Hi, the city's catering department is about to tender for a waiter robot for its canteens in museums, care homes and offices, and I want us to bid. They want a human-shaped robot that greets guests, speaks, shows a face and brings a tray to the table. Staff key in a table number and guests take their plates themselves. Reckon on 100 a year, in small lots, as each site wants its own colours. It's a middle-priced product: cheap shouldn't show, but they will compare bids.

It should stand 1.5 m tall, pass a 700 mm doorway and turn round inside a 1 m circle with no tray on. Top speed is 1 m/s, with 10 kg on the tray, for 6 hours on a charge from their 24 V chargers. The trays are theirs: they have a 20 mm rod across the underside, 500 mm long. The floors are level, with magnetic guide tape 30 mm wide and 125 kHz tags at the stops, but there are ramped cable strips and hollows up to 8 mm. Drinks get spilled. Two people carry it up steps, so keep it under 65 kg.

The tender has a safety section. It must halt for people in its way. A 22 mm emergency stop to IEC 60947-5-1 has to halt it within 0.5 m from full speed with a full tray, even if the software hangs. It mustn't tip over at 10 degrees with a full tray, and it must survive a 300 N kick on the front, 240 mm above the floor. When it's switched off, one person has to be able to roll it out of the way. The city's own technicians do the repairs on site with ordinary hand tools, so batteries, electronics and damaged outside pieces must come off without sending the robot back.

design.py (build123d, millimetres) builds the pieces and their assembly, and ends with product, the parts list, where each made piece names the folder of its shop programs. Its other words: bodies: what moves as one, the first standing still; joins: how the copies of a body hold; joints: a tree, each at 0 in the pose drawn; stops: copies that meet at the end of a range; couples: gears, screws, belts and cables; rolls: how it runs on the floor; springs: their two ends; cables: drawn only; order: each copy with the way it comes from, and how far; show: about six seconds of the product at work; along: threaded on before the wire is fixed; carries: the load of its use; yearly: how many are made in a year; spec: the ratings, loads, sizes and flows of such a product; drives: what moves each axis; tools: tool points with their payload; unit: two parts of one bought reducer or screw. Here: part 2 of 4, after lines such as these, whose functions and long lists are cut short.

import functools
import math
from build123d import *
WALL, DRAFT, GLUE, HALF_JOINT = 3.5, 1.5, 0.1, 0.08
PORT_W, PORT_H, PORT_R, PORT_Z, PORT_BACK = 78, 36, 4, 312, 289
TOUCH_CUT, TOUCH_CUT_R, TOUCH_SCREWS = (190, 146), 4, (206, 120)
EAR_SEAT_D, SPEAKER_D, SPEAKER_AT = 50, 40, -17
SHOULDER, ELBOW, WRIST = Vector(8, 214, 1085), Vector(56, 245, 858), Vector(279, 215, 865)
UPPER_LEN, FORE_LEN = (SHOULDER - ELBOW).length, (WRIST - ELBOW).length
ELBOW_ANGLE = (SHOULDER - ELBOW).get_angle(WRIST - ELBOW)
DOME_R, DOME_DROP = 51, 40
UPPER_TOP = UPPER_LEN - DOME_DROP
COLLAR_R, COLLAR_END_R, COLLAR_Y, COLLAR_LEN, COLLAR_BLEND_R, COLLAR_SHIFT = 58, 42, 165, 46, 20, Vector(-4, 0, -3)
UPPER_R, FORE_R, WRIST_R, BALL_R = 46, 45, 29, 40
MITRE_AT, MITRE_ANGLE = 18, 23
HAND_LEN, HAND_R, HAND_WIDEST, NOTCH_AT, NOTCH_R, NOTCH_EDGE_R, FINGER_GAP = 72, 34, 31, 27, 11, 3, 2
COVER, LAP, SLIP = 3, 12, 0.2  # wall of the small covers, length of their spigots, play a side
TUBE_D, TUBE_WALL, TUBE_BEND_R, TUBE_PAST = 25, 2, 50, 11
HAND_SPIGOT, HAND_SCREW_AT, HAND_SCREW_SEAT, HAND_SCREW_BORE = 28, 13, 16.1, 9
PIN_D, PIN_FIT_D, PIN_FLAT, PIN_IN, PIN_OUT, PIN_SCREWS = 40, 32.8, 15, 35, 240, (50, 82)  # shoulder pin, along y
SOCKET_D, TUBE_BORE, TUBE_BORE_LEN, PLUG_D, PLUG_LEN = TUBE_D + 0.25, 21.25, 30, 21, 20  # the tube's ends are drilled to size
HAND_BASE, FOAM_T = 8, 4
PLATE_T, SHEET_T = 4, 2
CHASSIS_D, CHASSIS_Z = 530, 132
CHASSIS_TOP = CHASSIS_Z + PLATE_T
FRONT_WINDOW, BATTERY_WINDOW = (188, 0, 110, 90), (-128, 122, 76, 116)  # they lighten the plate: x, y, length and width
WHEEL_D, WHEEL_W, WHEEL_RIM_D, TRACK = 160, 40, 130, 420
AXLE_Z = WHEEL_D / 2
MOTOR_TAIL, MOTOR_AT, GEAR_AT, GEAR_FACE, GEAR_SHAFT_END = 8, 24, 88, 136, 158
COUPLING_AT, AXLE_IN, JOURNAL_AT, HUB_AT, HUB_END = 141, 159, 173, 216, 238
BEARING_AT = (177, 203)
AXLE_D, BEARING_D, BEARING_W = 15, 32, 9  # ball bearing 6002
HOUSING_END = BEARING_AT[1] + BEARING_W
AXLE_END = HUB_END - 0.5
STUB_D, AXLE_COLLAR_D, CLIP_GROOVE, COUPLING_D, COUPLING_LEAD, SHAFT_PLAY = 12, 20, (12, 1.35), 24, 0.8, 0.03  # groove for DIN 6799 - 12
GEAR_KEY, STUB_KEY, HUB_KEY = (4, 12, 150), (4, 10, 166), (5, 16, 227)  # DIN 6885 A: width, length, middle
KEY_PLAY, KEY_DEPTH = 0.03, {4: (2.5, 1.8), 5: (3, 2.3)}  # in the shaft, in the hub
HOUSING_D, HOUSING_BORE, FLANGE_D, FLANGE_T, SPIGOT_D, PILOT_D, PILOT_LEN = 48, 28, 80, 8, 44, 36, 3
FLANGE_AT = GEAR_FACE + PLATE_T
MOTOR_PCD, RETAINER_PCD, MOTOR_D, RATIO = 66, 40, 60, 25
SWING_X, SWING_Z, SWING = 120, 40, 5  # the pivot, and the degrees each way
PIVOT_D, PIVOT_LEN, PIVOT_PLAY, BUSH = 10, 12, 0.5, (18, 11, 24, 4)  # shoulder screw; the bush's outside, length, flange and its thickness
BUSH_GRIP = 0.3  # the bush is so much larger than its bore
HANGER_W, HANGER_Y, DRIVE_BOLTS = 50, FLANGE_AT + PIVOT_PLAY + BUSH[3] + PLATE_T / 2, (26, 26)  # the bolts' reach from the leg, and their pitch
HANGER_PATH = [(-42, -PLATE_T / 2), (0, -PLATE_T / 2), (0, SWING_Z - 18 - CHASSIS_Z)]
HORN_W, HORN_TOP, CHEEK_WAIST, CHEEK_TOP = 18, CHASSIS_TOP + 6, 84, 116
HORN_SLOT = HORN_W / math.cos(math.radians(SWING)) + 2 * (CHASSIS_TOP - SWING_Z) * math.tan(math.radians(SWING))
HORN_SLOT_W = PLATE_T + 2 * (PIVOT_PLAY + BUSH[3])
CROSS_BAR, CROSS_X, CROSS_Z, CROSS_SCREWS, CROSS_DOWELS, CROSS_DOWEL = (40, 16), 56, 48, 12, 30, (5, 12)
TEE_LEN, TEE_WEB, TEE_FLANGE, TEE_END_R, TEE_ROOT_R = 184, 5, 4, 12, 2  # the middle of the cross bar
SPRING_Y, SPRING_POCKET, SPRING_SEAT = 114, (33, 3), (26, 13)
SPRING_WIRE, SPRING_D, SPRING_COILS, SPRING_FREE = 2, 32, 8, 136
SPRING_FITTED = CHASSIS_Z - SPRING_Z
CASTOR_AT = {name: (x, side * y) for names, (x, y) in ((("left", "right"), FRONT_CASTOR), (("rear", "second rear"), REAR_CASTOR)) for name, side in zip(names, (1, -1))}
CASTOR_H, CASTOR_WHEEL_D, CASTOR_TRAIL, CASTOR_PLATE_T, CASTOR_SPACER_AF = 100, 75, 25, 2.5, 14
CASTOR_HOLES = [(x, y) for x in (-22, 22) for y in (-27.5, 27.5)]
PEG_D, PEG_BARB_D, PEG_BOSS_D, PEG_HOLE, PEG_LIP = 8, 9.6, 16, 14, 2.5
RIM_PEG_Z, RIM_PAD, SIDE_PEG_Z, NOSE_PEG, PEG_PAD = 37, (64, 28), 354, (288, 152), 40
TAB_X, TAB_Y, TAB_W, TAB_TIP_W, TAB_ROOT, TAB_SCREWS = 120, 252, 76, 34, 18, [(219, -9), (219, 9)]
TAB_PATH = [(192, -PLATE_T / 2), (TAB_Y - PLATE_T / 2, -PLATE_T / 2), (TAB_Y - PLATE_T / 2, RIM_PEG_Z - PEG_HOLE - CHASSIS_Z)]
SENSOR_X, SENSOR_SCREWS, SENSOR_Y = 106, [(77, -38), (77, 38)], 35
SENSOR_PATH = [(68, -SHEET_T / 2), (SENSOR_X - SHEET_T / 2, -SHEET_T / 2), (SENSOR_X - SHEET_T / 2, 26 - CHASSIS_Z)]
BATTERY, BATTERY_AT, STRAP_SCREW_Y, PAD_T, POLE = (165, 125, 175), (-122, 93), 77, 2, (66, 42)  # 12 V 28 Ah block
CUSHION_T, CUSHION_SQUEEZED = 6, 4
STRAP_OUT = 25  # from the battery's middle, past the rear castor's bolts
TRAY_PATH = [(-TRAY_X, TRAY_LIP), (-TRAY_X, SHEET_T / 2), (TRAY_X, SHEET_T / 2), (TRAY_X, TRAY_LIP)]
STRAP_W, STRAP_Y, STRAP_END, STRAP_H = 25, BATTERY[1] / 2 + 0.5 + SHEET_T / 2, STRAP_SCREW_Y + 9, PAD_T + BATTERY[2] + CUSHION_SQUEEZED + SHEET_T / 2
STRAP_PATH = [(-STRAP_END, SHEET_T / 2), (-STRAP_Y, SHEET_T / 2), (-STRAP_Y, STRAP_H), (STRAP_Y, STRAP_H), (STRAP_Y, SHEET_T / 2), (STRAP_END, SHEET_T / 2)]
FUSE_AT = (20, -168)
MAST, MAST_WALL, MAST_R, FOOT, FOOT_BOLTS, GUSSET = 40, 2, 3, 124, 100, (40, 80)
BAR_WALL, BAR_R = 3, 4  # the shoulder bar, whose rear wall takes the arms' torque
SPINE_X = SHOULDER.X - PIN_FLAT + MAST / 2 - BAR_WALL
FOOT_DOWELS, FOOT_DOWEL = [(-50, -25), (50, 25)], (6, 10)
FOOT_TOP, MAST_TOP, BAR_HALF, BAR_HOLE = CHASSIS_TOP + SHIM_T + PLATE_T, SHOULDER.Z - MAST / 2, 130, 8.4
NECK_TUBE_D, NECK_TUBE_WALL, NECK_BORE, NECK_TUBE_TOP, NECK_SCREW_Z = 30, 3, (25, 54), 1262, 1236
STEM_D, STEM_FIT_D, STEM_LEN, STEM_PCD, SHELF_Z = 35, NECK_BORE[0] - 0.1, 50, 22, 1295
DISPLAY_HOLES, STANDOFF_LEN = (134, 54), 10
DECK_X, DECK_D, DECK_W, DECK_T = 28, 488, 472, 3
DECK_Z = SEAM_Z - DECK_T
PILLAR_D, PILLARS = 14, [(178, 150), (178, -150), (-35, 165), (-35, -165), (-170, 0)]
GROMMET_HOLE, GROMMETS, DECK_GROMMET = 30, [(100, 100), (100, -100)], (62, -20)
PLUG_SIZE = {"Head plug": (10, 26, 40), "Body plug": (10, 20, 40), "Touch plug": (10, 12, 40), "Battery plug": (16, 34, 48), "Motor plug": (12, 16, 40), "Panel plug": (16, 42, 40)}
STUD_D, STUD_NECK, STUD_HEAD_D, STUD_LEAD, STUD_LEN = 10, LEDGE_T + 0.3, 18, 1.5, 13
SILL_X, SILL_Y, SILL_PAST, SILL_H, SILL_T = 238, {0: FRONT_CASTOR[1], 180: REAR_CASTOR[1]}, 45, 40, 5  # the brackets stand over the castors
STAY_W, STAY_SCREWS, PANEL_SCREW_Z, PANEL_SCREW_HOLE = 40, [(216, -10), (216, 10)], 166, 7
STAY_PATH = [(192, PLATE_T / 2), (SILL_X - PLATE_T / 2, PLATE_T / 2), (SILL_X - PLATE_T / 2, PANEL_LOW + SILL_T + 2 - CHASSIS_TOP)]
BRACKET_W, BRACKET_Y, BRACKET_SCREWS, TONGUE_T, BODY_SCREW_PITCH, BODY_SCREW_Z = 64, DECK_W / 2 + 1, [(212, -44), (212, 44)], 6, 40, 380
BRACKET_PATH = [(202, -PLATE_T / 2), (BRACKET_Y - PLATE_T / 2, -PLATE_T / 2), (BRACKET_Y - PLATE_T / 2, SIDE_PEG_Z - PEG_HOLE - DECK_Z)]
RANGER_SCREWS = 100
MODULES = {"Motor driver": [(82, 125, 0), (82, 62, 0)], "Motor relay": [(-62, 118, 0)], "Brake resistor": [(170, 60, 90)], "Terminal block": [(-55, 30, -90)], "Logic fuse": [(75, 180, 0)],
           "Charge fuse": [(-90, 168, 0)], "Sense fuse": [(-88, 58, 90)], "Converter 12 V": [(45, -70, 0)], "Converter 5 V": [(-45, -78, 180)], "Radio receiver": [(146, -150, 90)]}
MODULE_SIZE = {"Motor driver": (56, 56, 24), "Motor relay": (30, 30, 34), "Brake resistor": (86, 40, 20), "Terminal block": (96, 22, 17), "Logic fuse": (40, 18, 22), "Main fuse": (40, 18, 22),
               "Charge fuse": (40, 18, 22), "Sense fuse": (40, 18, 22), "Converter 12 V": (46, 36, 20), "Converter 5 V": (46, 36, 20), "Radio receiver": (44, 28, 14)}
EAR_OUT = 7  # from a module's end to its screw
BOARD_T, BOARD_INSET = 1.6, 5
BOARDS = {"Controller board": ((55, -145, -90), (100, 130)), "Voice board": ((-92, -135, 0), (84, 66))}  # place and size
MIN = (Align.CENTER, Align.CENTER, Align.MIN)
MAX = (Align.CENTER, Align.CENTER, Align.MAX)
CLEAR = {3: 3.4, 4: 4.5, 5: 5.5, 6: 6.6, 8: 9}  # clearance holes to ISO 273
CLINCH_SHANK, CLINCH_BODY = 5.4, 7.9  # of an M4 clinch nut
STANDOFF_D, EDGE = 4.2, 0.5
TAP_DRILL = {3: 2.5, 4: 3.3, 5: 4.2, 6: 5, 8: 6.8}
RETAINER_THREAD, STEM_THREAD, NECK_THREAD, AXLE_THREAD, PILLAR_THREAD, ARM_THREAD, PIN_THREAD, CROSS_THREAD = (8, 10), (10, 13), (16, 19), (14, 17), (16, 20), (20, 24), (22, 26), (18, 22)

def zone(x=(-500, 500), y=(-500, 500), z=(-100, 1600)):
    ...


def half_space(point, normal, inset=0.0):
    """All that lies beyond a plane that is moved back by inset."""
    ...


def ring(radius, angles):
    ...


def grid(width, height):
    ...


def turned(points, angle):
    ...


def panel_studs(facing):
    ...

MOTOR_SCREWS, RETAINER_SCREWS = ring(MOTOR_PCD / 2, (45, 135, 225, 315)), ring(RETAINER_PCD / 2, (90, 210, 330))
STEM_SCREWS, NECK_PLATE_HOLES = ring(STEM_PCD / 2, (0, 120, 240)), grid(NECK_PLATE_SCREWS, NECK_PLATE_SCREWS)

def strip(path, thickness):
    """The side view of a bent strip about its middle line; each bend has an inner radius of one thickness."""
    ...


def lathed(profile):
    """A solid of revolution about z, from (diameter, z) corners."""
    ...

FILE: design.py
def tapped(size, thread, depth):
    """A blind tapped hole down from z = 0: the thread, the core hole under it, and the drill's point."""
    core = TAP_DRILL[size]
    return lathed([(0, 0), (size, 0), (size, -thread), (core, -thread), (core, -depth), (0, -depth - 0.3 * core)])


STEM_TOP = SHELF_Z - NECK_TUBE_TOP
STEM_SHANK = [(STEM_FIT_D - 2, -STEM_LEN), (STEM_FIT_D, 1 - STEM_LEN), (STEM_FIT_D, 0), (STEM_D, 0)]
STEM_HEAD = [(STEM_D - 1, STEM_TOP), (STEM_D, STEM_TOP - 0.5)]


def make_head_stem():
    """It plugs into the neck tube, down to its shoulder"""
    with BuildPart() as stem:
        add(lathed([(0, -STEM_LEN), *STEM_SHANK, *STEM_HEAD[::-1], (0, STEM_TOP)]))
        with Locations((0, 0, STEM_TOP)), Locations(*STEM_SCREWS):
            add(tapped(4, *STEM_THREAD), mode=Mode.SUBTRACT)
        with Locations(Plane((-STEM_FIT_D / 2, 0, NECK_SCREW_Z - NECK_TUBE_TOP), z_dir=(-1, 0, 0))):
            add(tapped(5, *NECK_THREAD), mode=Mode.SUBTRACT)
    return stem.part


# ================================================================ arms
def arm_plane(side):
    """At the elbow: x along the forearm, the shoulder in the xz plane."""
    shoulder, elbow, wrist = (Vector(p.X, side * p.Y, p.Z) for p in (SHOULDER, ELBOW, WRIST))
    fore = (wrist - elbow).normalized()
    return Plane(elbow, fore, fore.cross((shoulder - elbow).cross(fore)))


UPPER = Rot(0, 90 - ELBOW_ANGLE, 0)  # in the arm's plane: z up the upper arm, x toward the inside of the elbow
FORE = Rot(0, 90, 0) * Rot(0, 0, 180)  # z along the forearm, x toward the inside of the elbow
BEND_LEG = TUBE_BEND_R / math.tan(math.radians(ELBOW_ANGLE / 2))


def shoulder_plane(side):
    """At the shoulder's middle: z up the upper arm."""
    return Plane(arm_plane(side).location * UPPER * Pos(0, 0, UPPER_LEN))


def arm_screw_plane(side):
    """Where the arm screw's head bears on the tube: z outward."""
    top = shoulder_plane(side)
    return Plane(top.origin, top.x_dir, top.y_dir * side).offset(TUBE_D / 2)


MITRE = Plane((0, 0, MITRE_AT)).rotated((0, -MITRE_ANGLE, 0))


def mitre(shift=0.0):
    """What the slanted end takes off a cover at the elbow."""
    return half_space(MITRE.origin + Vector(0, 0, shift), -MITRE.z_dir)


def upper_cone(inset):
    """Inside, its lower end has no more than draft, so that it slides over the elbow's spigot."""
    low, high = 2 * (UPPER_R - inset), 2 * (DOME_R - inset)
    return lathed([(0, -8), (low, -8), *([(low + 1.2, 52)] if inset else []), (high, UPPER_TOP), (0, UPPER_TOP)])


def fore_cone(inset):
    return Pos(0, 0, -8) * Solid.make_cone(FORE_R - inset, WRIST_R - inset, FORE_LEN + 8)


TUBE_ENDS = [Plane(FORE * Pos(0, 0, FORE_LEN)), Plane(UPPER * Pos(0, 0, UPPER_LEN + TUBE_PAST))]


def make_arm_tube():
    """It takes the tray's load from the hand to the shoulder"""
    with BuildPart() as tube:
        with BuildLine() as path:
            FilletPolyline((FORE_LEN, 0, 0), (0, 0, 0), TUBE_ENDS[1].origin, radius=TUBE_BEND_R)
        with BuildSketch(Plane.YZ.offset(FORE_LEN)):
            Circle(TUBE_D / 2)
            Circle(TUBE_D / 2 - TUBE_WALL, mode=Mode.SUBTRACT)
        sweep(path=path.line)
        with Locations(UPPER * Pos(0, 0, UPPER_LEN) * Rot(90, 0, 0)):
            Cylinder(CLEAR[6] / 2, 2 * TUBE_D, mode=Mode.SUBTRACT)
        with Locations((FORE_LEN - HAND_SCREW_AT, 0, 0)):
            Cylinder(CLEAR[4] / 2, 2 * TUBE_D, mode=Mode.SUBTRACT)
        with Locations(*TUBE_ENDS):
            Cylinder(TUBE_BORE / 2, TUBE_BORE_LEN, align=MAX, mode=Mode.SUBTRACT)
    return tube.part


def make_tube_plug():
    """It fills the arm tube's top, so that the arm screw clamps through solid metal"""
    with BuildPart() as plug:
        Cylinder(PLUG_D / 2, PLUG_LEN)
        chamfer(plug.edges().filter_by(GeomType.CIRCLE), EDGE)
        Cylinder(CLEAR[6] / 2, 2 * PLUG_D, rotation=(90, 0, 0), mode=Mode.SUBTRACT)
    return plug.part


def pin_seat(side):
    """The pin's own place: its origin at the shoulder's middle, z outward, x forward."""
    return Plane((SHOULDER.X, side * SHOULDER.Y, SHOULDER.Z), (1, 0, 0), (0, side, 0))


PIN_SHANK = [(d, y - SHOULDER.Y) for d, y in ((PIN_FIT_D - 2, PIN_IN), (PIN_FIT_D, PIN_IN + 1), (PIN_FIT_D, BAR_HALF), (PIN_D, BAR_HALF))]
PIN_HEAD = [(PIN_D - 2, PIN_OUT - SHOULDER.Y), (PIN_D, PIN_OUT - 1 - SHOULDER.Y)]
ARM_SCREW_BORE, ARM_SCREW_SINK = 11, 2


def pin_bores(side):
    """In the pin's own place: the floor of the tube's socket, z up the arm, and the seat of the arm screw, z outward."""
    own = pin_seat(side).location.inverse()
    return [Plane(own * plane.location) for plane in (shoulder_plane(side).offset(TUBE_PAST), arm_screw_plane(side))]


def shoulder_pin(side):
    """Its flat is screwed to the shoulder bar's rear wall, clear of the tube's weld in the front one.
    The arm tube is bonded and screwed in its slanted socket"""
    floor, screw = pin_bores(side)
    with BuildPart() as pin:
        add(lathed([(0, PIN_SHANK[0][1]), *PIN_SHANK, *PIN_HEAD[::-1], (0, PIN_HEAD[0][1])]))
        add(zone(x=(-PIN_D, -PIN_FLAT), z=(-SHOULDER.Y, BAR_HALF - SHOULDER.Y)), mode=Mode.SUBTRACT)
        with Locations(floor):
            add(lathed([(0, -50), (SOCKET_D, -50), (SOCKET_D, 0), (0, 0.3 * SOCKET_D)]), mode=Mode.SUBTRACT)
        with Locations(screw.offset(-ARM_SCREW_SINK)):
            add(lathed([(0, 30), (ARM_SCREW_BORE, 30), (ARM_SCREW_BORE, 0), (0, -0.3 * ARM_SCREW_BORE)]), mode=Mode.SUBTRACT)
        with Locations(screw.offset(ARM_SCREW_SINK - TUBE_D)):
            add(tapped(6, *ARM_THREAD), mode=Mode.SUBTRACT)
        with Locations(*(Plane((-PIN_FLAT, 0, y - SHOULDER.Y), z_dir=(-1, 0, 0)) for y in PIN_SCREWS)):
            add(tapped(8, *PIN_THREAD), mode=Mode.SUBTRACT)
    return pin.part


def make_shoulder_pin_left():
    return shoulder_pin(1)


def make_shoulder_pin_right():
    return shoulder_pin(-1)


def make_upper_arm():
    with BuildPart() as arm:
        add(upper_cone(0))
        add(upper_cone(COVER), mode=Mode.SUBTRACT)
        add(mitre(), mode=Mode.SUBTRACT)
    return arm.part


def fore_room():
    """The inside of the forearm, with a sleeve at the wrist that rides on the arm tube"""
    sleeve_at, end_wall, bore = FORE_LEN - 2 * HAND_SCREW_AT, FORE_LEN - COVER, TUBE_D + SLIP
    with BuildPart() as room:
        add(fore_cone(COVER))
        add(lathed([(bore + 0.6, sleeve_at), (bore + 2 * COVER + 0.6, sleeve_at), (bore + 2 * COVER + 1.2, end_wall), (2 * FORE_R, end_wall), (2 * FORE_R, FORE_LEN), (bore, FORE_LEN)]), mode=Mode.SUBTRACT)
    return room.part


def fore_skin():
    with BuildPart() as skin:
        add(fore_cone(0))
        fillet(skin.edges().sort_by(Axis.Z)[-1], 3)
    return skin.part


HAND_SCREW = Plane((-HAND_SCREW_SEAT, 0, FORE_LEN - HAND_SCREW_AT), z_dir=(-1, 0, 0))


def make_forearm():
    with BuildPart() as arm:
        add(fore_skin())
        add(fore_room(), mode=Mode.SUBTRACT)
        add(mitre(), mode=Mode.SUBTRACT)
        with Locations(HAND_SCREW):  # from below
            Cylinder(CLEAR[4] / 2, 12, mode=Mode.SUBTRACT)
        with Locations(HAND_SCREW.offset(2 * COVER)):
            Cylinder(HAND_SCREW_BORE / 2, 20, align=MIN, mode=Mode.SUBTRACT)
    return arm.part


def make_elbow():
    """A hollow ball with a spigot for each cover. It goes onto the tube's bend by a slot, and a saddle in it bears there."""
    crook = Vector(1, 0, 0).rotate(Axis.Y, -ELBOW_ANGLE / 2)
    across = Plane((0, 0, 0), crook, crook.cross(Vector(0, 1, 0)))
    bend_at = TUBE_BEND_R / math.sin(math.radians(ELBOW_ANGLE / 2)) - TUBE_BEND_R
    covers = ((UPPER, upper_cone), (FORE, fore_cone))
    with BuildPart() as elbow:
        with Locations(Plane((0, 0, 0), crook, (0, 1, 0))):
            Sphere(BALL_R)
        for place, cone in covers:
            add(place * ((cone(COVER + 1.5 * GLUE) - mitre()) & mitre(LAP)))
        with Locations(Plane((0, 0, 0), crook, (0, 1, 0))):
            Sphere(BALL_R - COVER - 2, mode=Mode.SUBTRACT)
        for place, cone in covers:
            add(place * (cone(2 * COVER) - mitre(COVER)), mode=Mode.SUBTRACT)
        with BuildSketch(across):
            Circle(BALL_R - COVER)
            with Locations((bend_at + 4, 0)):
                Rectangle(BALL_R, 2 * BALL_R, align=(Align.MIN, Align.CENTER), mode=Mode.SUBTRACT)
        extrude(amount=COVER / 2, both=True)
        with BuildSketch(across), Locations((bend_at + 50, 0)):
            SlotCenterToCenter(100, TUBE_D + 2 * GLUE)
        extrude(amount=60, both=True, mode=Mode.SUBTRACT)
    return elbow.part


def hand_form(inset):
    """The left hand: an egg with a rounded scoop across it, in line with the tray's rod and open straight up."""
    own = (arm_plane(1).location * FORE * Pos(0, 0, FORE_LEN)).inverse()
    across_rod = Plane(own * Plane(WRIST, (0, 0, 1), (0, 1, 0)).location)
    with BuildPart() as egg:
        with BuildSketch(Plane.XZ.rotated((0, 0, 180))):
            with Locations((0, HAND_WIDEST)):
                Ellipse(HAND_R - inset, HAND_LEN - HAND_WIDEST - inset)
            Rectangle(HAND_LEN, HAND_LEN + 1, align=(Align.MIN, Align.MIN), mode=Mode.INTERSECT)
        revolve()
        with BuildSketch(across_rod) as notch:
            Polygon((-13 - 3.7 * inset, NOTCH_AT), (62, NOTCH_AT - 25 - 1.2 * inset), (62, NOTCH_AT + 17 + 0.9 * inset), align=None)
            fillet(notch.vertices().sort_by(Axis.X)[0], NOTCH_R + inset)
        extrude(amount=50, both=True, mode=Mode.SUBTRACT)
        if not inset:
            fillet(egg.faces().filter_by(GeomType.REVOLUTION).edges().filter_by(GeomType.BSPLINE).filter_by(lambda edge: edge.center().X > -NOTCH_R), NOTCH_EDGE_R)
        with BuildSketch(Plane.XZ):  # the crease between two fingers
            Polygon(*((x - inset, HAND_LEN - z - inset) for x, z in ((4, -2), (18, 14), (32, 24), (50, 24))), (45, HAND_LEN + 2), align=None)
        extrude(amount=FINGER_GAP / 2 + inset, both=True, mode=Mode.SUBTRACT)
    return egg.part


@functools.cache
def make_hand_left():
    """Hollow over a thick base, on a spigot that plugs into the arm tube."""
    with BuildPart() as hand:
        add(hand_form(0))
        add(hand_form(COVER) & zone(z=(HAND_BASE, HAND_LEN)), mode=Mode.SUBTRACT)
        spigot = TUBE_BORE - 2 * SLIP
        add(lathed([(0, 0), (spigot, 0), (spigot, 1 - HAND_SPIGOT), (spigot - 2, -HAND_SPIGOT), (0, -HAND_SPIGOT)]))
        with Locations((0, 0, HAND_BASE + 1)):  # lets the powder out
            Cylinder(3, 2 * HAND_SPIGOT, align=MAX, mode=Mode.SUBTRACT)
        with Locations((0, 0, -HAND_SCREW_AT)):
            Cylinder(1.65, TUBE_D, rotation=(0, 90, 0), mode=Mode.SUBTRACT)
    return hand.part


def make_hand_right():
    return mirror(make_hand_left(), Plane.XZ)


def bullet(radius, drop):
    with BuildPart() as part:
        with BuildSketch(Plane.XZ):
            with BuildLine():
                RadiusArc((0, radius), (radius, 0), radius)
                Polyline((radius, 0), (radius, -drop), (0, -drop), (0, radius))
            make_face()
        revolve()
    return part.part


@functools.cache
def make_shoulder_left():
    """A dome on the upper arm, blended into a collar toward the torso. It drops over the shoulder pin by a slot in the armpit."""
    top = shoulder_plane(1)
    collar = Plane(top.location.inverse() * Plane(SHOULDER + COLLAR_SHIFT, (0, 0, -1), (0, 1, 0)).offset(COLLAR_Y - SHOULDER.Y).location)
    armpit = Plane(top.location.inverse() * Plane(SHOULDER, (-top.z_dir.X, 0, -top.z_dir.Z), (0, -1, 0)).location)
    lip_r = DOME_R - COVER - GLUE
    with BuildPart() as hollow:
        with Locations(collar.offset(COVER)):
            Cone(COLLAR_R - COVER - 1, COLLAR_END_R - COVER, COLLAR_LEN - COVER, align=MIN)
        add(half_space((0, 0, 2 * COVER - DOME_DROP), (0, 0, -1)), mode=Mode.SUBTRACT)
    with BuildPart() as cone:
        with Locations(collar.offset(-COLLAR_LEN)):
            Cone(2 * COLLAR_R - COLLAR_END_R, COLLAR_END_R, 2 * COLLAR_LEN, align=MIN)
    with BuildPart() as dome:
        add(cone.part)
        add(bullet(DOME_R, 3 * DOME_DROP))
        fillet(dome.edges().filter_by(GeomType.BSPLINE), COLLAR_BLEND_R)
        add(half_space((0, 0, -DOME_DROP), (0, 0, -1)) - cone.part, mode=Mode.SUBTRACT)
        add(half_space(collar.origin, -collar.z_dir), mode=Mode.SUBTRACT)
        with Locations((0, 0, -DOME_DROP)):
            Cylinder(DOME_R + SLIP, 60, align=MAX, mode=Mode.SUBTRACT)
            Cone(lip_r - 0.4, lip_r, LAP, align=MAX)
        add(bullet(DOME_R - COVER, DOME_DROP - COVER), mode=Mode.SUBTRACT)
        Cylinder(lip_r - COVER, DOME_DROP + LAP, align=MAX, mode=Mode.SUBTRACT)
        add(hollow.part, mode=Mode.SUBTRACT)
        with BuildSketch(armpit), Locations((50, 0)):
            SlotCenterToCenter(100, PIN_D + 2 * SLIP)
        extrude(amount=70, mode=Mode.SUBTRACT)
    return dome.part


def make_shoulder_right():
    return mirror(make_shoulder_left(), Plane.XZ)


def make_foam_ring():
    """It closes the gap between collar and torso"""
    with BuildPart() as foam:
        with BuildSketch():
            Circle(COLLAR_R - 14)
            Circle(PIN_D / 2 + 0.5, mode=Mode.SUBTRACT)
        extrude(amount=FOAM_T)
    return foam.part


# ================================================================ chassis, all
def module_screws(name, x, y, turn):
    return [(x + u, y + v) for u, v in ring(MODULE_SIZE[name][0] / 2 + EAR_OUT, (turn, turn + 180))]


def board_holes(name):
    return grid(*(size - 2 * BOARD_INSET for size in BOARDS[name][1]))


def sides(points):
    """Places that are given as (outward, across), on the left and on the right."""
    return turned(points, 90) + turned(points, -90)


DRIVE_BOLT_HOLES = [(SWING_X + x, y) for x, y in sides([(HANGER_Y + DRIVE_BOLTS[0], way * DRIVE_BOLTS[1] / 2) for way in (-1, 1)])]
FOOT_HOLES = [(SPINE_X + x, y) for x, y in grid(FOOT_BOLTS, FOOT_BOLTS)]
MAST_DOWELS = [(SPINE_X + x, y) for x, y in FOOT_DOWELS]
CASTOR_BOLTS = [(x + u, y + v) for x, y in CASTOR_AT.values() for u, v in CASTOR_HOLES]
SPRINGS = [(-CROSS_X, SPRING_Y), (-CROSS_X, -SPRING_Y)]
TAB_HOLES = [(way * TAB_X + x, y) for way in (1, -1) for x, y in sides(TAB_SCREWS)]
SENSOR_HOLES = SENSOR_SCREWS + turned(SENSOR_SCREWS, 180)
STRAP_SCREWS = [(BATTERY_AT[0] + x, y) for x, y in grid(2 * STRAP_SCREW_Y, 2 * (BATTERY_AT[1] + STRAP_OUT))]
FUSE_SCREWS = module_screws("Main fuse", *FUSE_AT, 0)
STAY_HOLES = [p for facing, across in SILL_Y.items() for side in (1, -1) for p in turned([(x, side * across + y) for x, y in STAY_SCREWS], facing)]
CHASSIS_THREADS = FUSE_SCREWS + TAB_HOLES + SENSOR_HOLES + STRAP_SCREWS + SPRINGS + STAY_HOLES
MODULE_SCREWS = [p for name, places in MODULES.items() for place in places for p in module_screws(name, *place)]
STANDOFFS = [(x + u, y + v) for name, ((x, y, turn), _) in BOARDS.items() for u, v in turned(board_holes(name), turn)]
PANEL_STUDS, BRACKET_HOLES = panel_studs(0) + panel_studs(180), sides(BRACKET_SCREWS)
DECK_NUTS = MODULE_SCREWS + PANEL_STUDS
CROSS_HOLES, CROSS_PINS = ([(-CROSS_X + way * pitch / 2, CROSS_Z) for way in (-1, 1)] for pitch in (CROSS_SCREWS, CROSS_DOWELS))
CROSS_DOWEL_HOLE, FOOT_DOWEL_HOLE = CROSS_DOWEL[0] + 0.1, FOOT_DOWEL[0] + 0.1


def make_chassis_plate():
    """The ends of its two narrow slots stop the cradle's horns."""
    with BuildPart() as plate:
        with BuildSketch():
            Circle(CHASSIS_D / 2)
            with GridLocations(0, TRACK, 1, 2):
                RectangleRounded(WHEEL_D - 8, WHEEL_W + 12, 6, mode=Mode.SUBTRACT)
            with Locations((SWING_X, 0)), GridLocations(0, GEAR_FACE + FLANGE_AT, 1, 2):
                RectangleRounded(HORN_SLOT, HORN_SLOT_W, 1, mode=Mode.SUBTRACT)
            for x, y, length, width in (FRONT_WINDOW, BATTERY_WINDOW):
                with Locations(*{(x, y), (x, -y)}):
                    RectangleRounded(length, width, 16, mode=Mode.SUBTRACT)
            for d, places in ((4, CHASSIS_THREADS), (FOOT_DOWEL[0], MAST_DOWELS), (CLEAR[8], DRIVE_BOLT_HOLES + FOOT_HOLES), (CLEAR[6], CASTOR_BOLTS + PILLARS), (GROMMET_HOLE, GROMMETS)):
                with Locations(*places):
                    Circle(d / 2, mode=Mode.SUBTRACT)
        extrude(amount=PLATE_T)
    return plate.part


def make_drive_bracket():
    """A cheek of the cradle, as seen from the side: it carries a drive, and has a horn above its pivot."""
    low, chin, tail, nose = CROSS_Z - 14, SWING_Z - 14, -CROSS_X - 26, SWING_X + 18
    horn = [(SWING_X + way * HORN_W / 2, z) for way, z in ((1, CHEEK_WAIST), (1, HORN_TOP), (-1, HORN_TOP), (-1, CHEEK_WAIST))]
    with BuildPart() as bracket:
        with BuildSketch() as cheek:
            Polygon((tail, low), (-tail, low), (SWING_X - 18, chin), (nose, chin), (nose, CHEEK_WAIST - 12), *horn, (60, CHEEK_WAIST), (28, CHEEK_TOP), (-28, CHEEK_TOP), (tail, CROSS_Z + 16), align=None)
            fillet(cheek.vertices(), 4)
            with Locations((0, AXLE_Z)):
                Circle(SPIGOT_D / 2, mode=Mode.SUBTRACT)
                with Locations(*MOTOR_SCREWS):
                    Circle(CLEAR[5] / 2, mode=Mode.SUBTRACT)
            for d, places in ((8, [(SWING_X, SWING_Z)]), (CLEAR[6], CROSS_HOLES), (CROSS_DOWEL_HOLE, CROSS_PINS)):
                with Locations(*places):
                    Circle(d / 2, mode=Mode.SUBTRACT)
        extrude(amount=PLATE_T)
    return bracket.part


CROSS_ENDS = [Plane((0, 0, way * GEAR_FACE), (1, 0, 0), (0, 0, way)) for way in (1, -1)]
CROSS_DOWEL_DEPTH = CROSS_DOWEL[1] - PLATE_T + 2


def make_cross_bar():
    """It ties the cheeks together, and the springs stand in its pockets. Its middle is a tee, stiff in bending and soft in twist."""
    width, height = CROSS_BAR
    with BuildPart() as bar:
        Box(width, height, 2 * GEAR_FACE)
        with BuildPart(mode=Mode.SUBTRACT) as reliefs:
            with BuildSketch(Plane.XZ.offset(-height / 2)), GridLocations(width + TEE_WEB, 0, 2, 1):
                RectangleRounded(width, TEE_LEN, TEE_END_R)
            extrude(amount=height - TEE_FLANGE)
            fillet(reliefs.edges().group_by(Axis.Y)[0], TEE_ROOT_R)
        with Locations(*CROSS_ENDS):
            with GridLocations(CROSS_DOWELS, 0, 2, 1):
                Cylinder(CROSS_DOWEL[0] / 2, CROSS_DOWEL_DEPTH, align=MAX, mode=Mode.SUBTRACT)
            with GridLocations(CROSS_SCREWS, 0, 2, 1):
                add(tapped(6, *CROSS_THREAD), mode=Mode.SUBTRACT)
        with BuildSketch(Plane.XZ.offset(-height / 2)), GridLocations(0, 2 * SPRING_Y, 1, 2):
            Circle(SPRING_POCKET[0] / 2)
        extrude(amount=SPRING_POCKET[1], mode=Mode.SUBTRACT)
    return bar.part


def make_swing_hanger():
    with BuildPart() as hanger:
        extrude(strip(HANGER_PATH, PLATE_T), amount=HANGER_W / 2, both=True)
        fillet(hanger.edges().filter_by(Axis.X).group_by(Axis.Z)[0], 16)
        fillet(hanger.edges().filter_by(Axis.Z).group_by(Axis.X)[0], 6)
        with Locations((-DRIVE_BOLTS[0], 0)), GridLocations(0, DRIVE_BOLTS[1], 1, 2):
            Cylinder(CLEAR[8] / 2, 10, mode=Mode.SUBTRACT)
        with Locations((0, 0, SWING_Z - CHASSIS_Z)):
            Cylinder(BUSH[0] / 2, 10, rotation=(0, 90, 0), mode=Mode.SUBTRACT)
    return hanger.part


def make_spring_seat():
    return sleeve(SPRING_SEAT[0], CLEAR[4], SPRING_SEAT[1])


def make_drive_spring():
    with BuildPart() as spring:
        Cylinder(SPRING_D / 2, SPRING_FITTED, align=MIN)
        Hole(SPRING_D / 2 - SPRING_WIRE)
    return spring.part


def make_skirt_bracket():
    """Screwed under the chassis plate, it holds the grommet of a rim peg. It widens toward its root, to bear a kick on the skirt's rim."""
    tip = TAB_PATH[-1][1]
    with BuildPart() as bracket:
        extrude(strip(TAB_PATH, PLATE_T), amount=TAB_W / 2, both=True)
        with BuildSketch(Plane.YZ.offset(TAB_Y)):
            Polygon((TAB_TIP_W / 2, tip), (TAB_W / 2, tip), (TAB_W / 2, -TAB_ROOT), align=None)
            mirror(about=Plane.YZ)
        extrude(amount=-PLATE_T, mode=Mode.SUBTRACT)
        fillet(bracket.edges().filter_by(Axis.X).group_by(Axis.Z)[0], 10)
        fillet(bracket.edges().filter_by(Axis.Z).group_by(Axis.X)[0], 4)
        with Locations(*TAB_SCREWS):
            Cylinder(CLEAR[4] / 2, 10, mode=Mode.SUBTRACT)
        with Locations((TAB_Y, 0, RIM_PEG_Z - CHASSIS_Z)):
            Cylinder(PEG_HOLE / 2, 10, rotation=(0, 90, 0), mode=Mode.SUBTRACT)
    return bracket.part

def make_panel_bracket():
    """Screwed on the chassis plate, it backs a panel's sill, and has a clinch nut for its screw."""
    with BuildPart() as bracket:
        extrude(strip(STAY_PATH, PLATE_T), amount=STAY_W / 2, both=True)
        fillet(bracket.edges().filter_by(Axis.X).group_by(Axis.Z)[-1], 4)
        fillet(bracket.edges().filter_by(Axis.Z).group_by(Axis.X)[0], 4)
        with Locations(*STAY_SCREWS):
            Cylinder(CLEAR[4] / 2, 10, mode=Mode.SUBTRACT)
        with Locations((SILL_X, 0, PANEL_SCREW_Z - CHASSIS_TOP)):
            Cylinder(CLINCH_SHANK / 2, 10, rotation=(0, 90, 0), mode=Mode.SUBTRACT)
    return bracket.part


def make_sensor_bracket():
    """Its slots set the height of the magnetic bar or the tag reader."""
    with BuildPart() as bracket:
        extrude(strip(SENSOR_PATH, SHEET_T), amount=56, both=True)
        fillet(bracket.edges().filter_by(Axis.X).group_by(Axis.Z)[0], 6)
        with BuildSketch(), Locations(*SENSOR_SCREWS):
            Circle(CLEAR[4] / 2)
        with BuildSketch(Plane.YZ.offset(SENSOR_X)), Locations((0, 45 - CHASSIS_Z)), GridLocations(2 * SENSOR_Y, 0, 2, 1):
            SlotCenterToCenter(22, CLEAR[4], rotation=90)
        extrude(amount=-SHEET_T, mode=Mode.SUBTRACT)
    return bracket.part


def make_battery_tray():
    """Two holes clear the tip of a sensor bracket's screw, on whichever side it lies."""
    x, y = SENSOR_SCREWS[1]
    with BuildPart() as tray:
        extrude(strip(TRAY_PATH, SHEET_T), amount=BATTERY[1] / 2, both=True)
        fillet(tray.edges().filter_by(Axis.X).group_by(Axis.Z)[-1], 4)
        with BuildSketch(), Locations((STRAP_OUT, 0)):
            RectangleRounded(STRAP_W + 3, 2 * STRAP_END, 4)
        extrude(amount=SHEET_T)
        with Locations((STRAP_OUT, 0)), GridLocations(0, 2 * STRAP_SCREW_Y, 1, 2):
            Cylinder(CLEAR[4] / 2, 10, mode=Mode.SUBTRACT)
        with Locations((y - BATTERY_AT[1], 0)), GridLocations(0, 2 * (-BATTERY_AT[0] - x), 1, 2):
            Cylinder(CLEAR[6] / 2, 10, mode=Mode.SUBTRACT)
    return tray.part


def make_battery_pad():
    with BuildPart() as pad:
        with BuildSketch():
            RectangleRounded(BATTERY[0] - 5, BATTERY[1] - 3, 4)
        extrude(amount=PAD_T)
    return pad.part


def make_strap_cushion():
    """Squeezed by a third between strap and battery, it takes up the scatter of their heights."""
    with BuildPart() as cushion:
        with BuildSketch():
            RectangleRounded(STRAP_W - 1, BATTERY[1] - 6, 3)
        extrude(amount=CUSHION_T)
    return cushion.part


def make_battery_strap():
    """A hoop of flat bar over the battery, between its poles; it holds the battery on its pad."""
    with BuildPart() as strap:
        extrude(strip(STRAP_PATH, SHEET_T), amount=STRAP_W / 2, both=True)
        with GridLocations(2 * STRAP_SCREW_Y, 0, 2, 1):
            Cylinder(CLEAR[4] / 2, 10, mode=Mode.SUBTRACT)
    return strap.part


def sleeve(outside, bore, length, lead=0):
    with BuildPart() as part:
        Cylinder(outside / 2, length, align=MIN)
        chamfer(part.edges().filter_by(GeomType.CIRCLE), EDGE)
        Cylinder(bore / 2, length, align=MIN, mode=Mode.SUBTRACT)
        if lead:
            chamfer(part.edges().filter_by(GeomType.CIRCLE).group_by(SortBy.RADIUS)[0], lead)
    return part.part


def make_castor_spacer():
    """Hexagon bar, tapped from both ends; four are screwed to a castor before it goes under the chassis."""
    with BuildPart() as spacer:
        with BuildSketch():
            RegularPolygon(CASTOR_SPACER_AF / 2, 6, major_radius=False)
            Circle(3, mode=Mode.SUBTRACT)
        extrude(amount=CHASSIS_Z - CASTOR_H)
    return spacer.part


# ================================================================ drive units, along z from the robot's middle
def key_seat(key, shaft):
    """A key's place in a shaft, on its +x side: the floor of the keyway, z outward."""
    return Plane((shaft / 2 - KEY_DEPTH[key[0]][0], 0, key[2]), (0, 0, 1), (1, 0, 0))


def parallel_key(key):
    with BuildPart() as part:
        with BuildSketch():
            SlotOverall(key[1], key[0])
        extrude(amount=key[0])
    return part.part


def hub_keyway(width, bore):
    return zone(x=(0, bore / 2 + KEY_DEPTH[width][1]), y=(-(width + KEY_PLAY) / 2, (width + KEY_PLAY) / 2))


NOSE, REGISTER_END, SPIGOT_FIT_D = GEAR_FACE + 0.5, GEAR_FACE + PILOT_LEN + 0.5, SPIGOT_D - 0.3
HOUSING_BARREL = [(HOUSING_D - 1, HOUSING_END), (HOUSING_D, HOUSING_END - 0.5), (HOUSING_D, FLANGE_AT + FLANGE_T), (FLANGE_D, FLANGE_AT + FLANGE_T)]
HOUSING_SEAT = [(BEARING_D + 1, HOUSING_END), (BEARING_D, HOUSING_END - 0.5), (BEARING_D, BEARING_AT[0]), (HOUSING_BORE, BEARING_AT[0])]
HOUSING_SPIGOT = [(SPIGOT_FIT_D - 1, NOSE), (SPIGOT_FIT_D, NOSE + 0.5), (SPIGOT_FIT_D, FLANGE_AT), (FLANGE_D, FLANGE_AT)]
HOUSING_REGISTER = [(PILOT_D + 1, NOSE), (PILOT_D, NOSE + 0.5), (PILOT_D, REGISTER_END), (HOUSING_BORE, REGISTER_END)]


def make_bearing_housing():
    """One turned piece lines up the gearhead's pilot and both bearings."""
    with BuildPart() as housing:
        add(lathed([*HOUSING_SPIGOT, *HOUSING_BARREL[::-1], *HOUSING_SEAT, *HOUSING_REGISTER[::-1]]))
        with Locations((0, 0, FLANGE_AT)), Locations(*MOTOR_SCREWS):
            Cylinder(CLEAR[5] / 2, FLANGE_T, align=MIN, mode=Mode.SUBTRACT)
        with Locations((0, 0, HOUSING_END)), Locations(*RETAINER_SCREWS):
            add(tapped(3, *RETAINER_THREAD), mode=Mode.SUBTRACT)
    return housing.part


STUB_FIT_D, HUB_FIT_D = STUB_D - SHAFT_PLAY, AXLE_D - SHAFT_PLAY
AXLE_JOURNAL = [(STUB_FIT_D - 1, AXLE_IN), (STUB_FIT_D, AXLE_IN + 0.5), (STUB_FIT_D, JOURNAL_AT), (AXLE_D - 1, JOURNAL_AT), (AXLE_D, JOURNAL_AT + 0.5), (AXLE_D, HOUSING_END), (AXLE_COLLAR_D, HOUSING_END)]
AXLE_SEAT = [(HUB_FIT_D - 1, AXLE_END), (HUB_FIT_D, AXLE_END - 0.5), (HUB_FIT_D, HUB_AT), (AXLE_COLLAR_D, HUB_AT)]


def make_axle():
    with BuildPart() as axle:
        add(lathed([(0, AXLE_IN), *AXLE_JOURNAL, *AXLE_SEAT[::-1], (0, AXLE_END)]))
        add(bushing(CLIP_GROOVE[0], AXLE_COLLAR_D, BEARING_AT[0] - CLIP_GROOVE[1], BEARING_AT[0]), mode=Mode.SUBTRACT)
        for key, shaft in ((STUB_KEY, STUB_D), (HUB_KEY, AXLE_D)):
            add(key_seat(key, shaft).location * parallel_key(key), mode=Mode.SUBTRACT)
        with Locations((0, 0, AXLE_END)):
            add(tapped(6, *AXLE_THREAD), mode=Mode.SUBTRACT)
    return axle.part


SET_SCREW = Plane((-STUB_D / 2 + SHAFT_PLAY / 2 - 6, 0, STUB_KEY[2]), z_dir=(-1, 0, 0))


def make_coupling():
    with BuildPart() as coupling:
        with Locations((0, 0, COUPLING_AT)):
            add(sleeve(COUPLING_D, STUB_D, JOURNAL_AT - COUPLING_AT, COUPLING_LEAD))
        add(hub_keyway(STUB_KEY[0], STUB_D), mode=Mode.SUBTRACT)
        with Locations(SET_SCREW):
            Cylinder(2, 16, mode=Mode.SUBTRACT)
    return coupling.part


SPACER_D, SPACER_BORE, SPACER_LEN = 20, AXLE_D + 0.25, BEARING_AT[1] - BEARING_AT[0] - BEARING_W


def make_bearing_spacer():
    return sleeve(SPACER_D, SPACER_BORE, SPACER_LEN)


def make_bearing_retainer():
    with BuildPart() as retainer:
        with BuildSketch():
            Circle(HOUSING_D / 2 + 1)
            Circle(HOUSING_BORE / 2, mode=Mode.SUBTRACT)
            with Locations(*RETAINER_SCREWS):
                Circle(CLEAR[3] / 2, mode=Mode.SUBTRACT)
        extrude(amount=SHEET_T)
    return retainer.part


def make_wheel_washer():
    with BuildPart() as washer:
        Cylinder(14, PLATE_T, align=MIN)
        Hole(CLEAR[6] / 2)
    return washer.part


# ================================================================ mast and deck, all
def square_tube(length, wall, radius):
    with BuildPart() as tube:
        with BuildSketch():
            RectangleRounded(MAST, MAST, radius)
            RectangleRounded(MAST - 2 * wall, MAST - 2 * wall, radius - wall, mode=Mode.SUBTRACT)
        extrude(amount=length)
    return tube.part


def make_mast():
    return square_tube(MAST_TOP - FOOT_TOP, MAST_WALL, MAST_R)


def make_shoulder_bar():
    with BuildPart() as bar:
        with Locations((0, 0, -BAR_HALF)):
            add(square_tube(2 * BAR_HALF, BAR_WALL, BAR_R))
        with Locations(*((-MAST / 2, 0, side * y) for side in (-1, 1) for y in PIN_SCREWS)):
            Cylinder(BAR_HOLE / 2, 10, rotation=(0, 90, 0), mode=Mode.SUBTRACT)
    return bar.part


NECK_TUBE_AT = MAST_TOP + MAST


def make_neck_tube():
    """Its top is reamed for the head's stem."""
    (bore, depth), length = NECK_BORE, NECK_TUBE_TOP - NECK_TUBE_AT
    with BuildPart() as tube:
        Cylinder(NECK_TUBE_D / 2, length, align=MIN)
        Hole(NECK_TUBE_D / 2 - NECK_TUBE_WALL)
        add(lathed([(0, length), (bore, length), (bore, length - depth), (0, length - depth - 0.3 * bore)]), mode=Mode.SUBTRACT)
        with Locations((-NECK_TUBE_D / 2, 0, NECK_SCREW_Z - NECK_TUBE_AT)):
            Cylinder(CLEAR[5] / 2, 10, rotation=(0, 90, 0), mode=Mode.SUBTRACT)
    return tube.part


def make_mast_foot():
    with BuildPart() as foot:
        with BuildSketch():
            RectangleRounded(FOOT, FOOT, 10)
            Circle(6, mode=Mode.SUBTRACT)  # vents the mast
            with GridLocations(FOOT_BOLTS, FOOT_BOLTS, 2, 2):
                Circle(CLEAR[8] / 2, mode=Mode.SUBTRACT)
            with Locations(*FOOT_DOWELS):
                Circle(FOOT_DOWEL_HOLE / 2, mode=Mode.SUBTRACT)
        extrude(amount=PLATE_T)
    return foot.part


def make_gusset():
    reach, height = GUSSET
    with BuildPart() as gusset:
        with BuildSketch():
            Polygon((7, 0), (reach, 0), (reach, 7), (7, height), (0, height), (0, 7), align=None)
        extrude(amount=PLATE_T)
    return gusset.part


def make_pillar():
    with BuildPart() as pillar:
        Cylinder(PILLAR_D / 2, DECK_Z - CHASSIS_TOP, align=MIN)
        with Locations(Pos(0, 0, DECK_Z - CHASSIS_TOP), Rot(180, 0, 0)):
            add(tapped(6, *PILLAR_THREAD), mode=Mode.SUBTRACT)
    return pillar.part


def make_deck():
    """It slides round the mast by a slot, and carries the electrics, the body and the tops of both panels."""
    with BuildPart() as deck:
        with BuildSketch():
            with Locations((DECK_X, 0)):
                Circle(DECK_D / 2)
                Rectangle(2 * DECK_D, DECK_W, mode=Mode.INTERSECT)
            with Locations((SPINE_X, -MAST / 2 - 3)):
                RectangleRounded(MAST + 6, DECK_D, 5, align=(Align.CENTER, Align.MIN), mode=Mode.SUBTRACT)
            for d, places in ((CLEAR[6], PILLARS), (CLEAR[4], BRACKET_HOLES), (CLINCH_SHANK, DECK_NUTS), (STANDOFF_D, STANDOFFS), (GROMMET_HOLE, [DECK_GROMMET])):
                with Locations(*places):
                    Circle(d / 2, mode=Mode.SUBTRACT)
        extrude(amount=DECK_T)
    return deck.part


def make_deck_bracket():
    """Under each side of the deck, it takes the body's screws and the grommet of a side peg; the left one closes the deck's slot."""
    (x, y), _ = BRACKET_SCREWS
    with BuildPart() as bracket:
        extrude(strip(BRACKET_PATH, PLATE_T), amount=BRACKET_W / 2, both=True)
        fillet(bracket.edges().filter_by(Axis.X).group_by(Axis.Z)[0], 24)
        with BuildSketch(), Locations((x, 0)):
            RectangleRounded(2 * (x - BRACKET_PATH[0][0]), 2 * (abs(y) + 9), 4)
        extrude(amount=-PLATE_T)
        with BuildSketch(), Locations(*BRACKET_SCREWS):
            Circle(2)
        with BuildSketch(Plane.YZ.offset(BRACKET_Y)):
            with Locations((0, BODY_SCREW_Z - DECK_Z)), GridLocations(BODY_SCREW_PITCH, 0, 2, 1):
                Circle(2)
            with Locations((0, SIDE_PEG_Z - DECK_Z)):
                Circle(PEG_HOLE / 2)
        extrude(amount=-PLATE_T, mode=Mode.SUBTRACT)
    return bracket.part


STUD_PROFILE = [(STUD_D - 2 * EDGE, 0), (STUD_D, EDGE), (STUD_D, STUD_NECK), (STUD_HEAD_D - 2 * STUD_LEAD, STUD_NECK), (STUD_HEAD_D, STUD_NECK + STUD_LEAD)]


def make_panel_stud():
    """It stays under the deck, and a panel's ledge slides onto its head."""
    return lathed([(CLEAR[4], 0), *STUD_PROFILE, (STUD_HEAD_D, STUD_LEN - EDGE), (STUD_HEAD_D - 2 * EDGE, STUD_LEN), (CLEAR[4], STUD_LEN)])


def bare_board(name):
    with BuildPart() as board:
        with BuildSketch():
            Rectangle(*BOARDS[name][1])
            with Locations(*board_holes(name)):
                Circle(1.6, mode=Mode.SUBTRACT)
        extrude(amount=BOARD_T)
    return board.part


def make_controller_board():
    return bare_board("Controller board")


def make_voice_board():
    return bare_board("Voice board")


# ================================================================ bought units, all
def make_motor():
    """The can of the gearmotor, with its encoder cap."""
    return lathed([(0, MOTOR_TAIL), (46, MOTOR_TAIL), (50, MOTOR_TAIL + 2), (50, MOTOR_AT), (MOTOR_D, MOTOR_AT), (MOTOR_D, GEAR_AT), (8.05, GEAR_AT), (8.05, GEAR_AT - 8), (40, GEAR_AT - 8),
                   (40, MOTOR_AT + 8), (8.05, MOTOR_AT + 8), (8.05, MOTOR_AT - 4), (30, MOTOR_AT - 4), (30, MOTOR_TAIL + 3), (0, MOTOR_TAIL + 3)])


def make_motor_rotor():
    """Armature, sun pinion and the encoder's magnet disc."""
    return lathed([(0, MOTOR_TAIL + 5), (26, MOTOR_TAIL + 5), (26, MOTOR_AT - 7), (8, MOTOR_AT - 7), (8, MOTOR_AT + 8.1), (14, MOTOR_AT + 8.1), (14, MOTOR_AT + 12), (39, MOTOR_AT + 12),
                   (39, GEAR_AT - 12), (14, GEAR_AT - 12), (14, GEAR_AT - 8.1), (8, GEAR_AT - 8.1), (8, GEAR_AT + 2), (12, GEAR_AT + 2), (12, GEAR_AT + 14), (0, GEAR_AT + 14)])


def make_gearhead():
    with BuildPart() as head:
        with BuildSketch(Plane.XY.offset(GEAR_FACE)):
            RectangleRounded(MOTOR_D, MOTOR_D, 5)
            with Locations(*MOTOR_SCREWS):
                Circle(2.5, mode=Mode.SUBTRACT)
        extrude(amount=-10)
        add(lathed([(0, GEAR_AT), (58, GEAR_AT), (58, GEAR_FACE), (PILOT_D - 0.05, GEAR_FACE), (PILOT_D - 0.05, GEAR_FACE + PILOT_LEN), (0, GEAR_FACE + PILOT_LEN)]))
        add(lathed([(0, GEAR_AT), (46, GEAR_AT), (46, GEAR_FACE - 18), (STUB_D + 0.02, GEAR_FACE - 18), (STUB_D + 0.02, GEAR_SHAFT_END), (0, GEAR_SHAFT_END)]), mode=Mode.SUBTRACT)
    return head.part


def make_gearhead_output():
    """Planet carrier and keyed shaft, with its retaining ring."""
    shaft, clip = STUB_D - SHAFT_PLAY, GEAR_FACE + PILOT_LEN + 0.1
    with BuildPart() as output:
        add(lathed([(13, GEAR_AT + 3), (44, GEAR_AT + 3), (44, GEAR_FACE - 18.1), (shaft, GEAR_FACE - 18.1), (shaft, clip), (16, clip), (16, clip + 1), (shaft, clip + 1),
                    (shaft, GEAR_SHAFT_END - 0.5), (shaft - 1, GEAR_SHAFT_END), (0, GEAR_SHAFT_END), (0, GEAR_AT + 15), (13, GEAR_AT + 15)]))
        add(key_seat(GEAR_KEY, STUB_D).location * parallel_key(GEAR_KEY))
    return output.part


def make_wheel_hub():
    inner, outer, web = (TRACK - WHEEL_W) / 2, (TRACK + WHEEL_W) / 2, HUB_AT + 3
    with BuildPart() as hub:
        add(lathed([(AXLE_D, HUB_AT), (30, HUB_AT), (30, web), (WHEEL_RIM_D - 14, web), (WHEEL_RIM_D - 10, inner), (WHEEL_RIM_D, inner), (WHEEL_RIM_D, outer), (WHEEL_RIM_D - 12, outer),
                    (WHEEL_RIM_D - 16, web + 8), (38, web + 8), (32, HUB_END), (AXLE_D, HUB_END)]))
        add(hub_keyway(HUB_KEY[0], AXLE_D), mode=Mode.SUBTRACT)
        with PolarLocations(38, 6):
            Hole(10, depth=2 * TRACK)
    return hub.part


def make_tyre():
    with BuildPart() as tyre:
        with Locations((0, 0, TRACK / 2)):
            Cylinder(WHEEL_D / 2, WHEEL_W)
            fillet(tyre.edges().filter_by(GeomType.CIRCLE), 6)
            Hole(WHEEL_RIM_D / 2)
    return tyre.part


def make_inner_ring():
    return lathed([(AXLE_D, 0), (20.4, 0), (20.4, BEARING_W), (AXLE_D, BEARING_W)])


def make_outer_ring():
    """With its balls and seals."""
    return lathed([(26.6, 0), (BEARING_D, 0), (BEARING_D, BEARING_W), (26.6, BEARING_W), (26.6, BEARING_W - 0.3), (20.5, BEARING_W - 0.3), (20.5, 0.3), (26.6, 0.3)])


def make_circlip():
    with BuildPart() as clip:
        with BuildSketch():
            Circle(11.5)
            Circle(CLIP_GROOVE[0] / 2, mode=Mode.SUBTRACT)
            Rectangle(12, 10.2, align=(Align.MIN, Align.CENTER), mode=Mode.SUBTRACT)
        extrude(amount=1.3)
    return clip.part


def make_castor_plate():
    """The top plate, with the upper ball race and the king pin."""
    with BuildPart() as plate:
        with BuildSketch(Plane.XY.offset(CASTOR_H)):
            RectangleRounded(60, 72, 6)
            with Locations(*CASTOR_HOLES):
                Circle(CLEAR[6] / 2, mode=Mode.SUBTRACT)
        extrude(amount=-CASTOR_PLATE_T)
        add(lathed([(0, CASTOR_H - 1), (44, CASTOR_H - 1), (44, CASTOR_H - 10), (12, CASTOR_H - 10), (12, CASTOR_H - 16.1), (24, CASTOR_H - 16.1), (24, CASTOR_H - 20), (0, CASTOR_H - 20)]))
    return plate.part


CASTOR_AXLE = Plane((-CASTOR_TRAIL, 0, CASTOR_WHEEL_D / 2), z_dir=(0, 1, 0))


def make_castor_fork():
    crown = CASTOR_H - 10.05
    with BuildPart() as fork:
        with BuildSketch(Plane.XZ):
            Polygon((18, crown), (-24, crown), (-CASTOR_TRAIL - 10, CASTOR_WHEEL_D / 2 - 9), (-CASTOR_TRAIL + 7, CASTOR_WHEEL_D / 2 - 9), (18, crown - 14), align=None)
        extrude(amount=16, both=True)
        add(zone(y=(-13.5, 13.5), z=(0, crown - 6)), mode=Mode.SUBTRACT)
        Cylinder(6.03, CASTOR_H, align=MIN, mode=Mode.SUBTRACT)
        with Locations(CASTOR_AXLE):
            Cylinder(4, 32)
    return fork.part


def make_castor_wheel():
    with BuildPart() as wheel:
        Cylinder(CASTOR_WHEEL_D / 2, 24)
        fillet(wheel.edges().filter_by(GeomType.CIRCLE), 5)
        Cylinder(9, 26.8)
        Hole(4.03)
    return wheel.part


def make_pivot_screw():
    """Shoulder screw to ISO 7379, out from the cradle's cheek."""
    shoulder, top = PIVOT_D - SHAFT_PLAY, PIVOT_LEN + 7
    with BuildPart() as screw:
        add(lathed([(0, -13), (7, -13), (8, -12.5), (8, 0), (shoulder, 0), (shoulder, PIVOT_LEN), (16, PIVOT_LEN), (16, top), (0, top)]))
        with BuildSketch(Plane.XY.offset(top)):
            RegularPolygon(2.5, 6, major_radius=False)
        extrude(amount=-4.5, mode=Mode.SUBTRACT)
    return screw.part


def make_pivot_bush():
    outside, length, flange, thick = BUSH
    return lathed([(PIVOT_D + 0.04, 0), (flange, 0), (flange, thick), (outside + BUSH_GRIP, thick), (outside + BUSH_GRIP, length - 1), (outside - 1, length), (PIVOT_D + 0.04, length)])


def make_battery():
    with BuildPart() as battery:
        with BuildSketch():
            RectangleRounded(*BATTERY[:2], 4)
        extrude(amount=BATTERY[2])
        with Locations((0, POLE[1], BATTERY[2])), GridLocations(2 * POLE[0], 0, 2, 1):
            Cylinder(6, 6, align=MIN)
    return battery.part


def make_pole_boot():
    return lathed([(11.6, 0), (16, 0), (16, 8), (8, 12), (4.4, 12), (4.4, 8), (11.6, 6.5)])


def floor_sensor(size):
    """A potted block with two M4 threads in its back, which lies at x = 0."""
    with BuildPart() as sensor:
        Box(*size, align=(Align.MIN, Align.CENTER, Align.CENTER))
        chamfer(sensor.edges().filter_by(Axis.Y), 1.5)
        with BuildSketch(Plane.YZ), GridLocations(2 * SENSOR_Y, 0, 2, 1):
            Circle(2)
        extrude(amount=10, mode=Mode.SUBTRACT)
    return sensor.part


def make_ranger():
    with BuildPart() as ranger:
        with BuildSketch():
            RectangleRounded(RANGER_SCREWS + 12, PORT_H + 8, 5)
            with GridLocations(RANGER_SCREWS, 0, 2, 1):
                Circle(CLEAR[3] / 2, mode=Mode.SUBTRACT)
        extrude(amount=-2)
        Box(72, 32, 22, align=MAX)
        with GridLocations(36, 0, 2, 1):
            Cylinder(8, 3, align=MIN)
    return ranger.part


def module(name, fins=0, studs=0):
    """A cased module on two screw ears, with cooling fins or a row of terminals on top."""
    length, width, height = MODULE_SIZE[name]
    with BuildPart() as case:
        with BuildSketch():
            RectangleRounded(length + 4 * EAR_OUT, min(width, 18), 4)
            with GridLocations(length + 2 * EAR_OUT, 0, 2, 1):
                Circle(CLEAR[4] / 2, mode=Mode.SUBTRACT)
        extrude(amount=2)
        Box(length, width, height, align=MIN)
        if fins:
            with Locations((0, 0, height)), GridLocations(0, 6, 1, fins):
                Box(length, 3, 5, align=MAX, mode=Mode.SUBTRACT)
        if studs:
            with Locations((0, 0, height)), GridLocations(length / studs, 0, studs, 1):
                Cylinder(3.5, 2, align=MIN)
    return case.part


def grommet(plate):
    return lathed([(GROMMET_HOLE - 6, -2), (GROMMET_HOLE - 1, -2), (GROMMET_HOLE + 2, 0), (GROMMET_HOLE, 0), (GROMMET_HOLE, plate), (GROMMET_HOLE + 5, plate), (GROMMET_HOLE + 5, plate + 2), (GROMMET_HOLE - 6, plate + 2)])


def make_peg_grommet():
    """Its plate's outer face is z = 0."""
    lip, far = PEG_HOLE + 4, -PLATE_T - PEG_LIP
    return lathed([(PEG_D, PEG_LIP), (lip, PEG_LIP), (lip, 0), (PEG_HOLE, 0), (PEG_HOLE, -PLATE_T), (PEG_HOLE + 2, -PLATE_T), (PEG_HOLE - 1, far), (PEG_D, far)])


def make_cable_tie():
    """Round the mast, with the looms on two of its faces."""
    corner, loom = MAST / 2 - MAST_R, MAST / 2 + 6.2 - MAST_R
    with BuildPart() as tie:
        for radius, mode in ((MAST_R + 1.2, Mode.ADD), (MAST_R, Mode.SUBTRACT)):
            with BuildSketch():
                Polygon((-corner, -corner), (-5, -loom), (5, -loom), (corner, -corner), (loom, -8), (loom, 8), (corner, corner), (-corner, corner), align=None)
                offset(amount=radius)
            extrude(amount=4.8, mode=mode)
    return tie.part


def plug_pair(name):
    """A plug in its socket, on a mount that lies at x = 0; the leads leave both ends."""
    with BuildPart() as plug:
        Box(*PLUG_SIZE[name], align=(Align.MIN, Align.CENTER, Align.MIN))
        chamfer(plug.edges().filter_by(Axis.Z).group_by(Axis.X)[-1], 1.5)
    return plug.part


CONTROL_DEPTH = 38


def control(front):
    """A 22 mm panel device: its M22 x 1 barrel and bezel, and the corners of what stands on the bezel."""
    return lathed([(0, -CONTROL_DEPTH), (19, -CONTROL_DEPTH), (19, -20), (22, -20), (22, 0), (27, 0), (27, 1.5), (24, 3), *front])


def make_brake_release():
    """A selector with a grip: upright to run, a quarter turn to push the robot by hand."""
    with BuildPart() as selector:
        add(control([(20, 3), (20, 6), (0, 6)]))
        with BuildSketch(Plane.XY.offset(6)):
            SlotOverall(19, 6, rotation=90)
        extrude(amount=9)
    return selector.part


def make_touch_panel():
    with BuildPart() as touch:
        with BuildSketch():
            RectangleRounded(TOUCH_SCREWS[0] + 16, TOUCH_CUT[1] + 14, 8)
            with Locations(*grid(*TOUCH_SCREWS)):
                Circle(CLEAR[4] / 2, mode=Mode.SUBTRACT)
        extrude(amount=4)
        with BuildSketch():
            RectangleRounded(TOUCH_CUT[0] - 2, TOUCH_CUT[1] - 2, 4)
        extrude(amount=-30)
        with Locations((0, 0, 4)):
            Box(164, 123, 1, align=MAX, mode=Mode.SUBTRACT)
    return touch.part


def make_face_display():
    with BuildPart() as display:
        with BuildSketch():
            RectangleRounded(DISPLAY_HOLES[0] + 8, 76, 3)
            with Locations(*grid(*DISPLAY_HOLES)):
                Circle(1.6, mode=Mode.SUBTRACT)
        extrude(amount=-BOARD_T)
        Box(118, 66, 7, align=MIN)
        Box(40, 12, 8, align=MAX)
    return display.part


def make_speaker():
    return lathed([(0, -18), (22, -18), (22, -10), (SPEAKER_D - 6, -3), (SPEAKER_D, -3), (SPEAKER_D, 0), (SPEAKER_D - 6, 0), (14, -5), (0, -4)])


# ================================================================ standard parts, all
# screws that join metal to metal are fitted with medium thread lock
CAP_HEAD = {3: (5.5, 2.5), 4: (7, 3), 5: (8.5, 4), 6: (10, 5), 8: (13, 6)}  # head and key of ISO 4762
BUTTON_HEAD = {3: (5.7, 1.65, 2), 4: (7.6, 2.2, 2.5)}  # head, its height and key of ISO 7380


def socket_screw(size, length, head, height, key):
    with BuildPart() as screw:
        add(lathed([(0, -length), (size - 1, -length), (size, 0.5 - length), (size, 0), *head, (0, height)]))
        with BuildSketch(Plane.XY.offset(height)):
            RegularPolygon(key / 2, 6, major_radius=False)
        extrude(amount=-0.55 * height, mode=Mode.SUBTRACT)
    return screw.part


@functools.cache
def cap_screw(size, length):
    head, key = CAP_HEAD[size]
    return socket_screw(size, length, [(head, 0), (head, 0.9 * size), (0.9 * head, size)], size, key)


@functools.cache
def button_screw(size, length):
    head, height, key = BUTTON_HEAD[size]
    return socket_screw(size, length, [(head, 0), (head, 0.15 * height), (0.9 * head, 0.4 * height), (0.45 * head, height)], height, key)
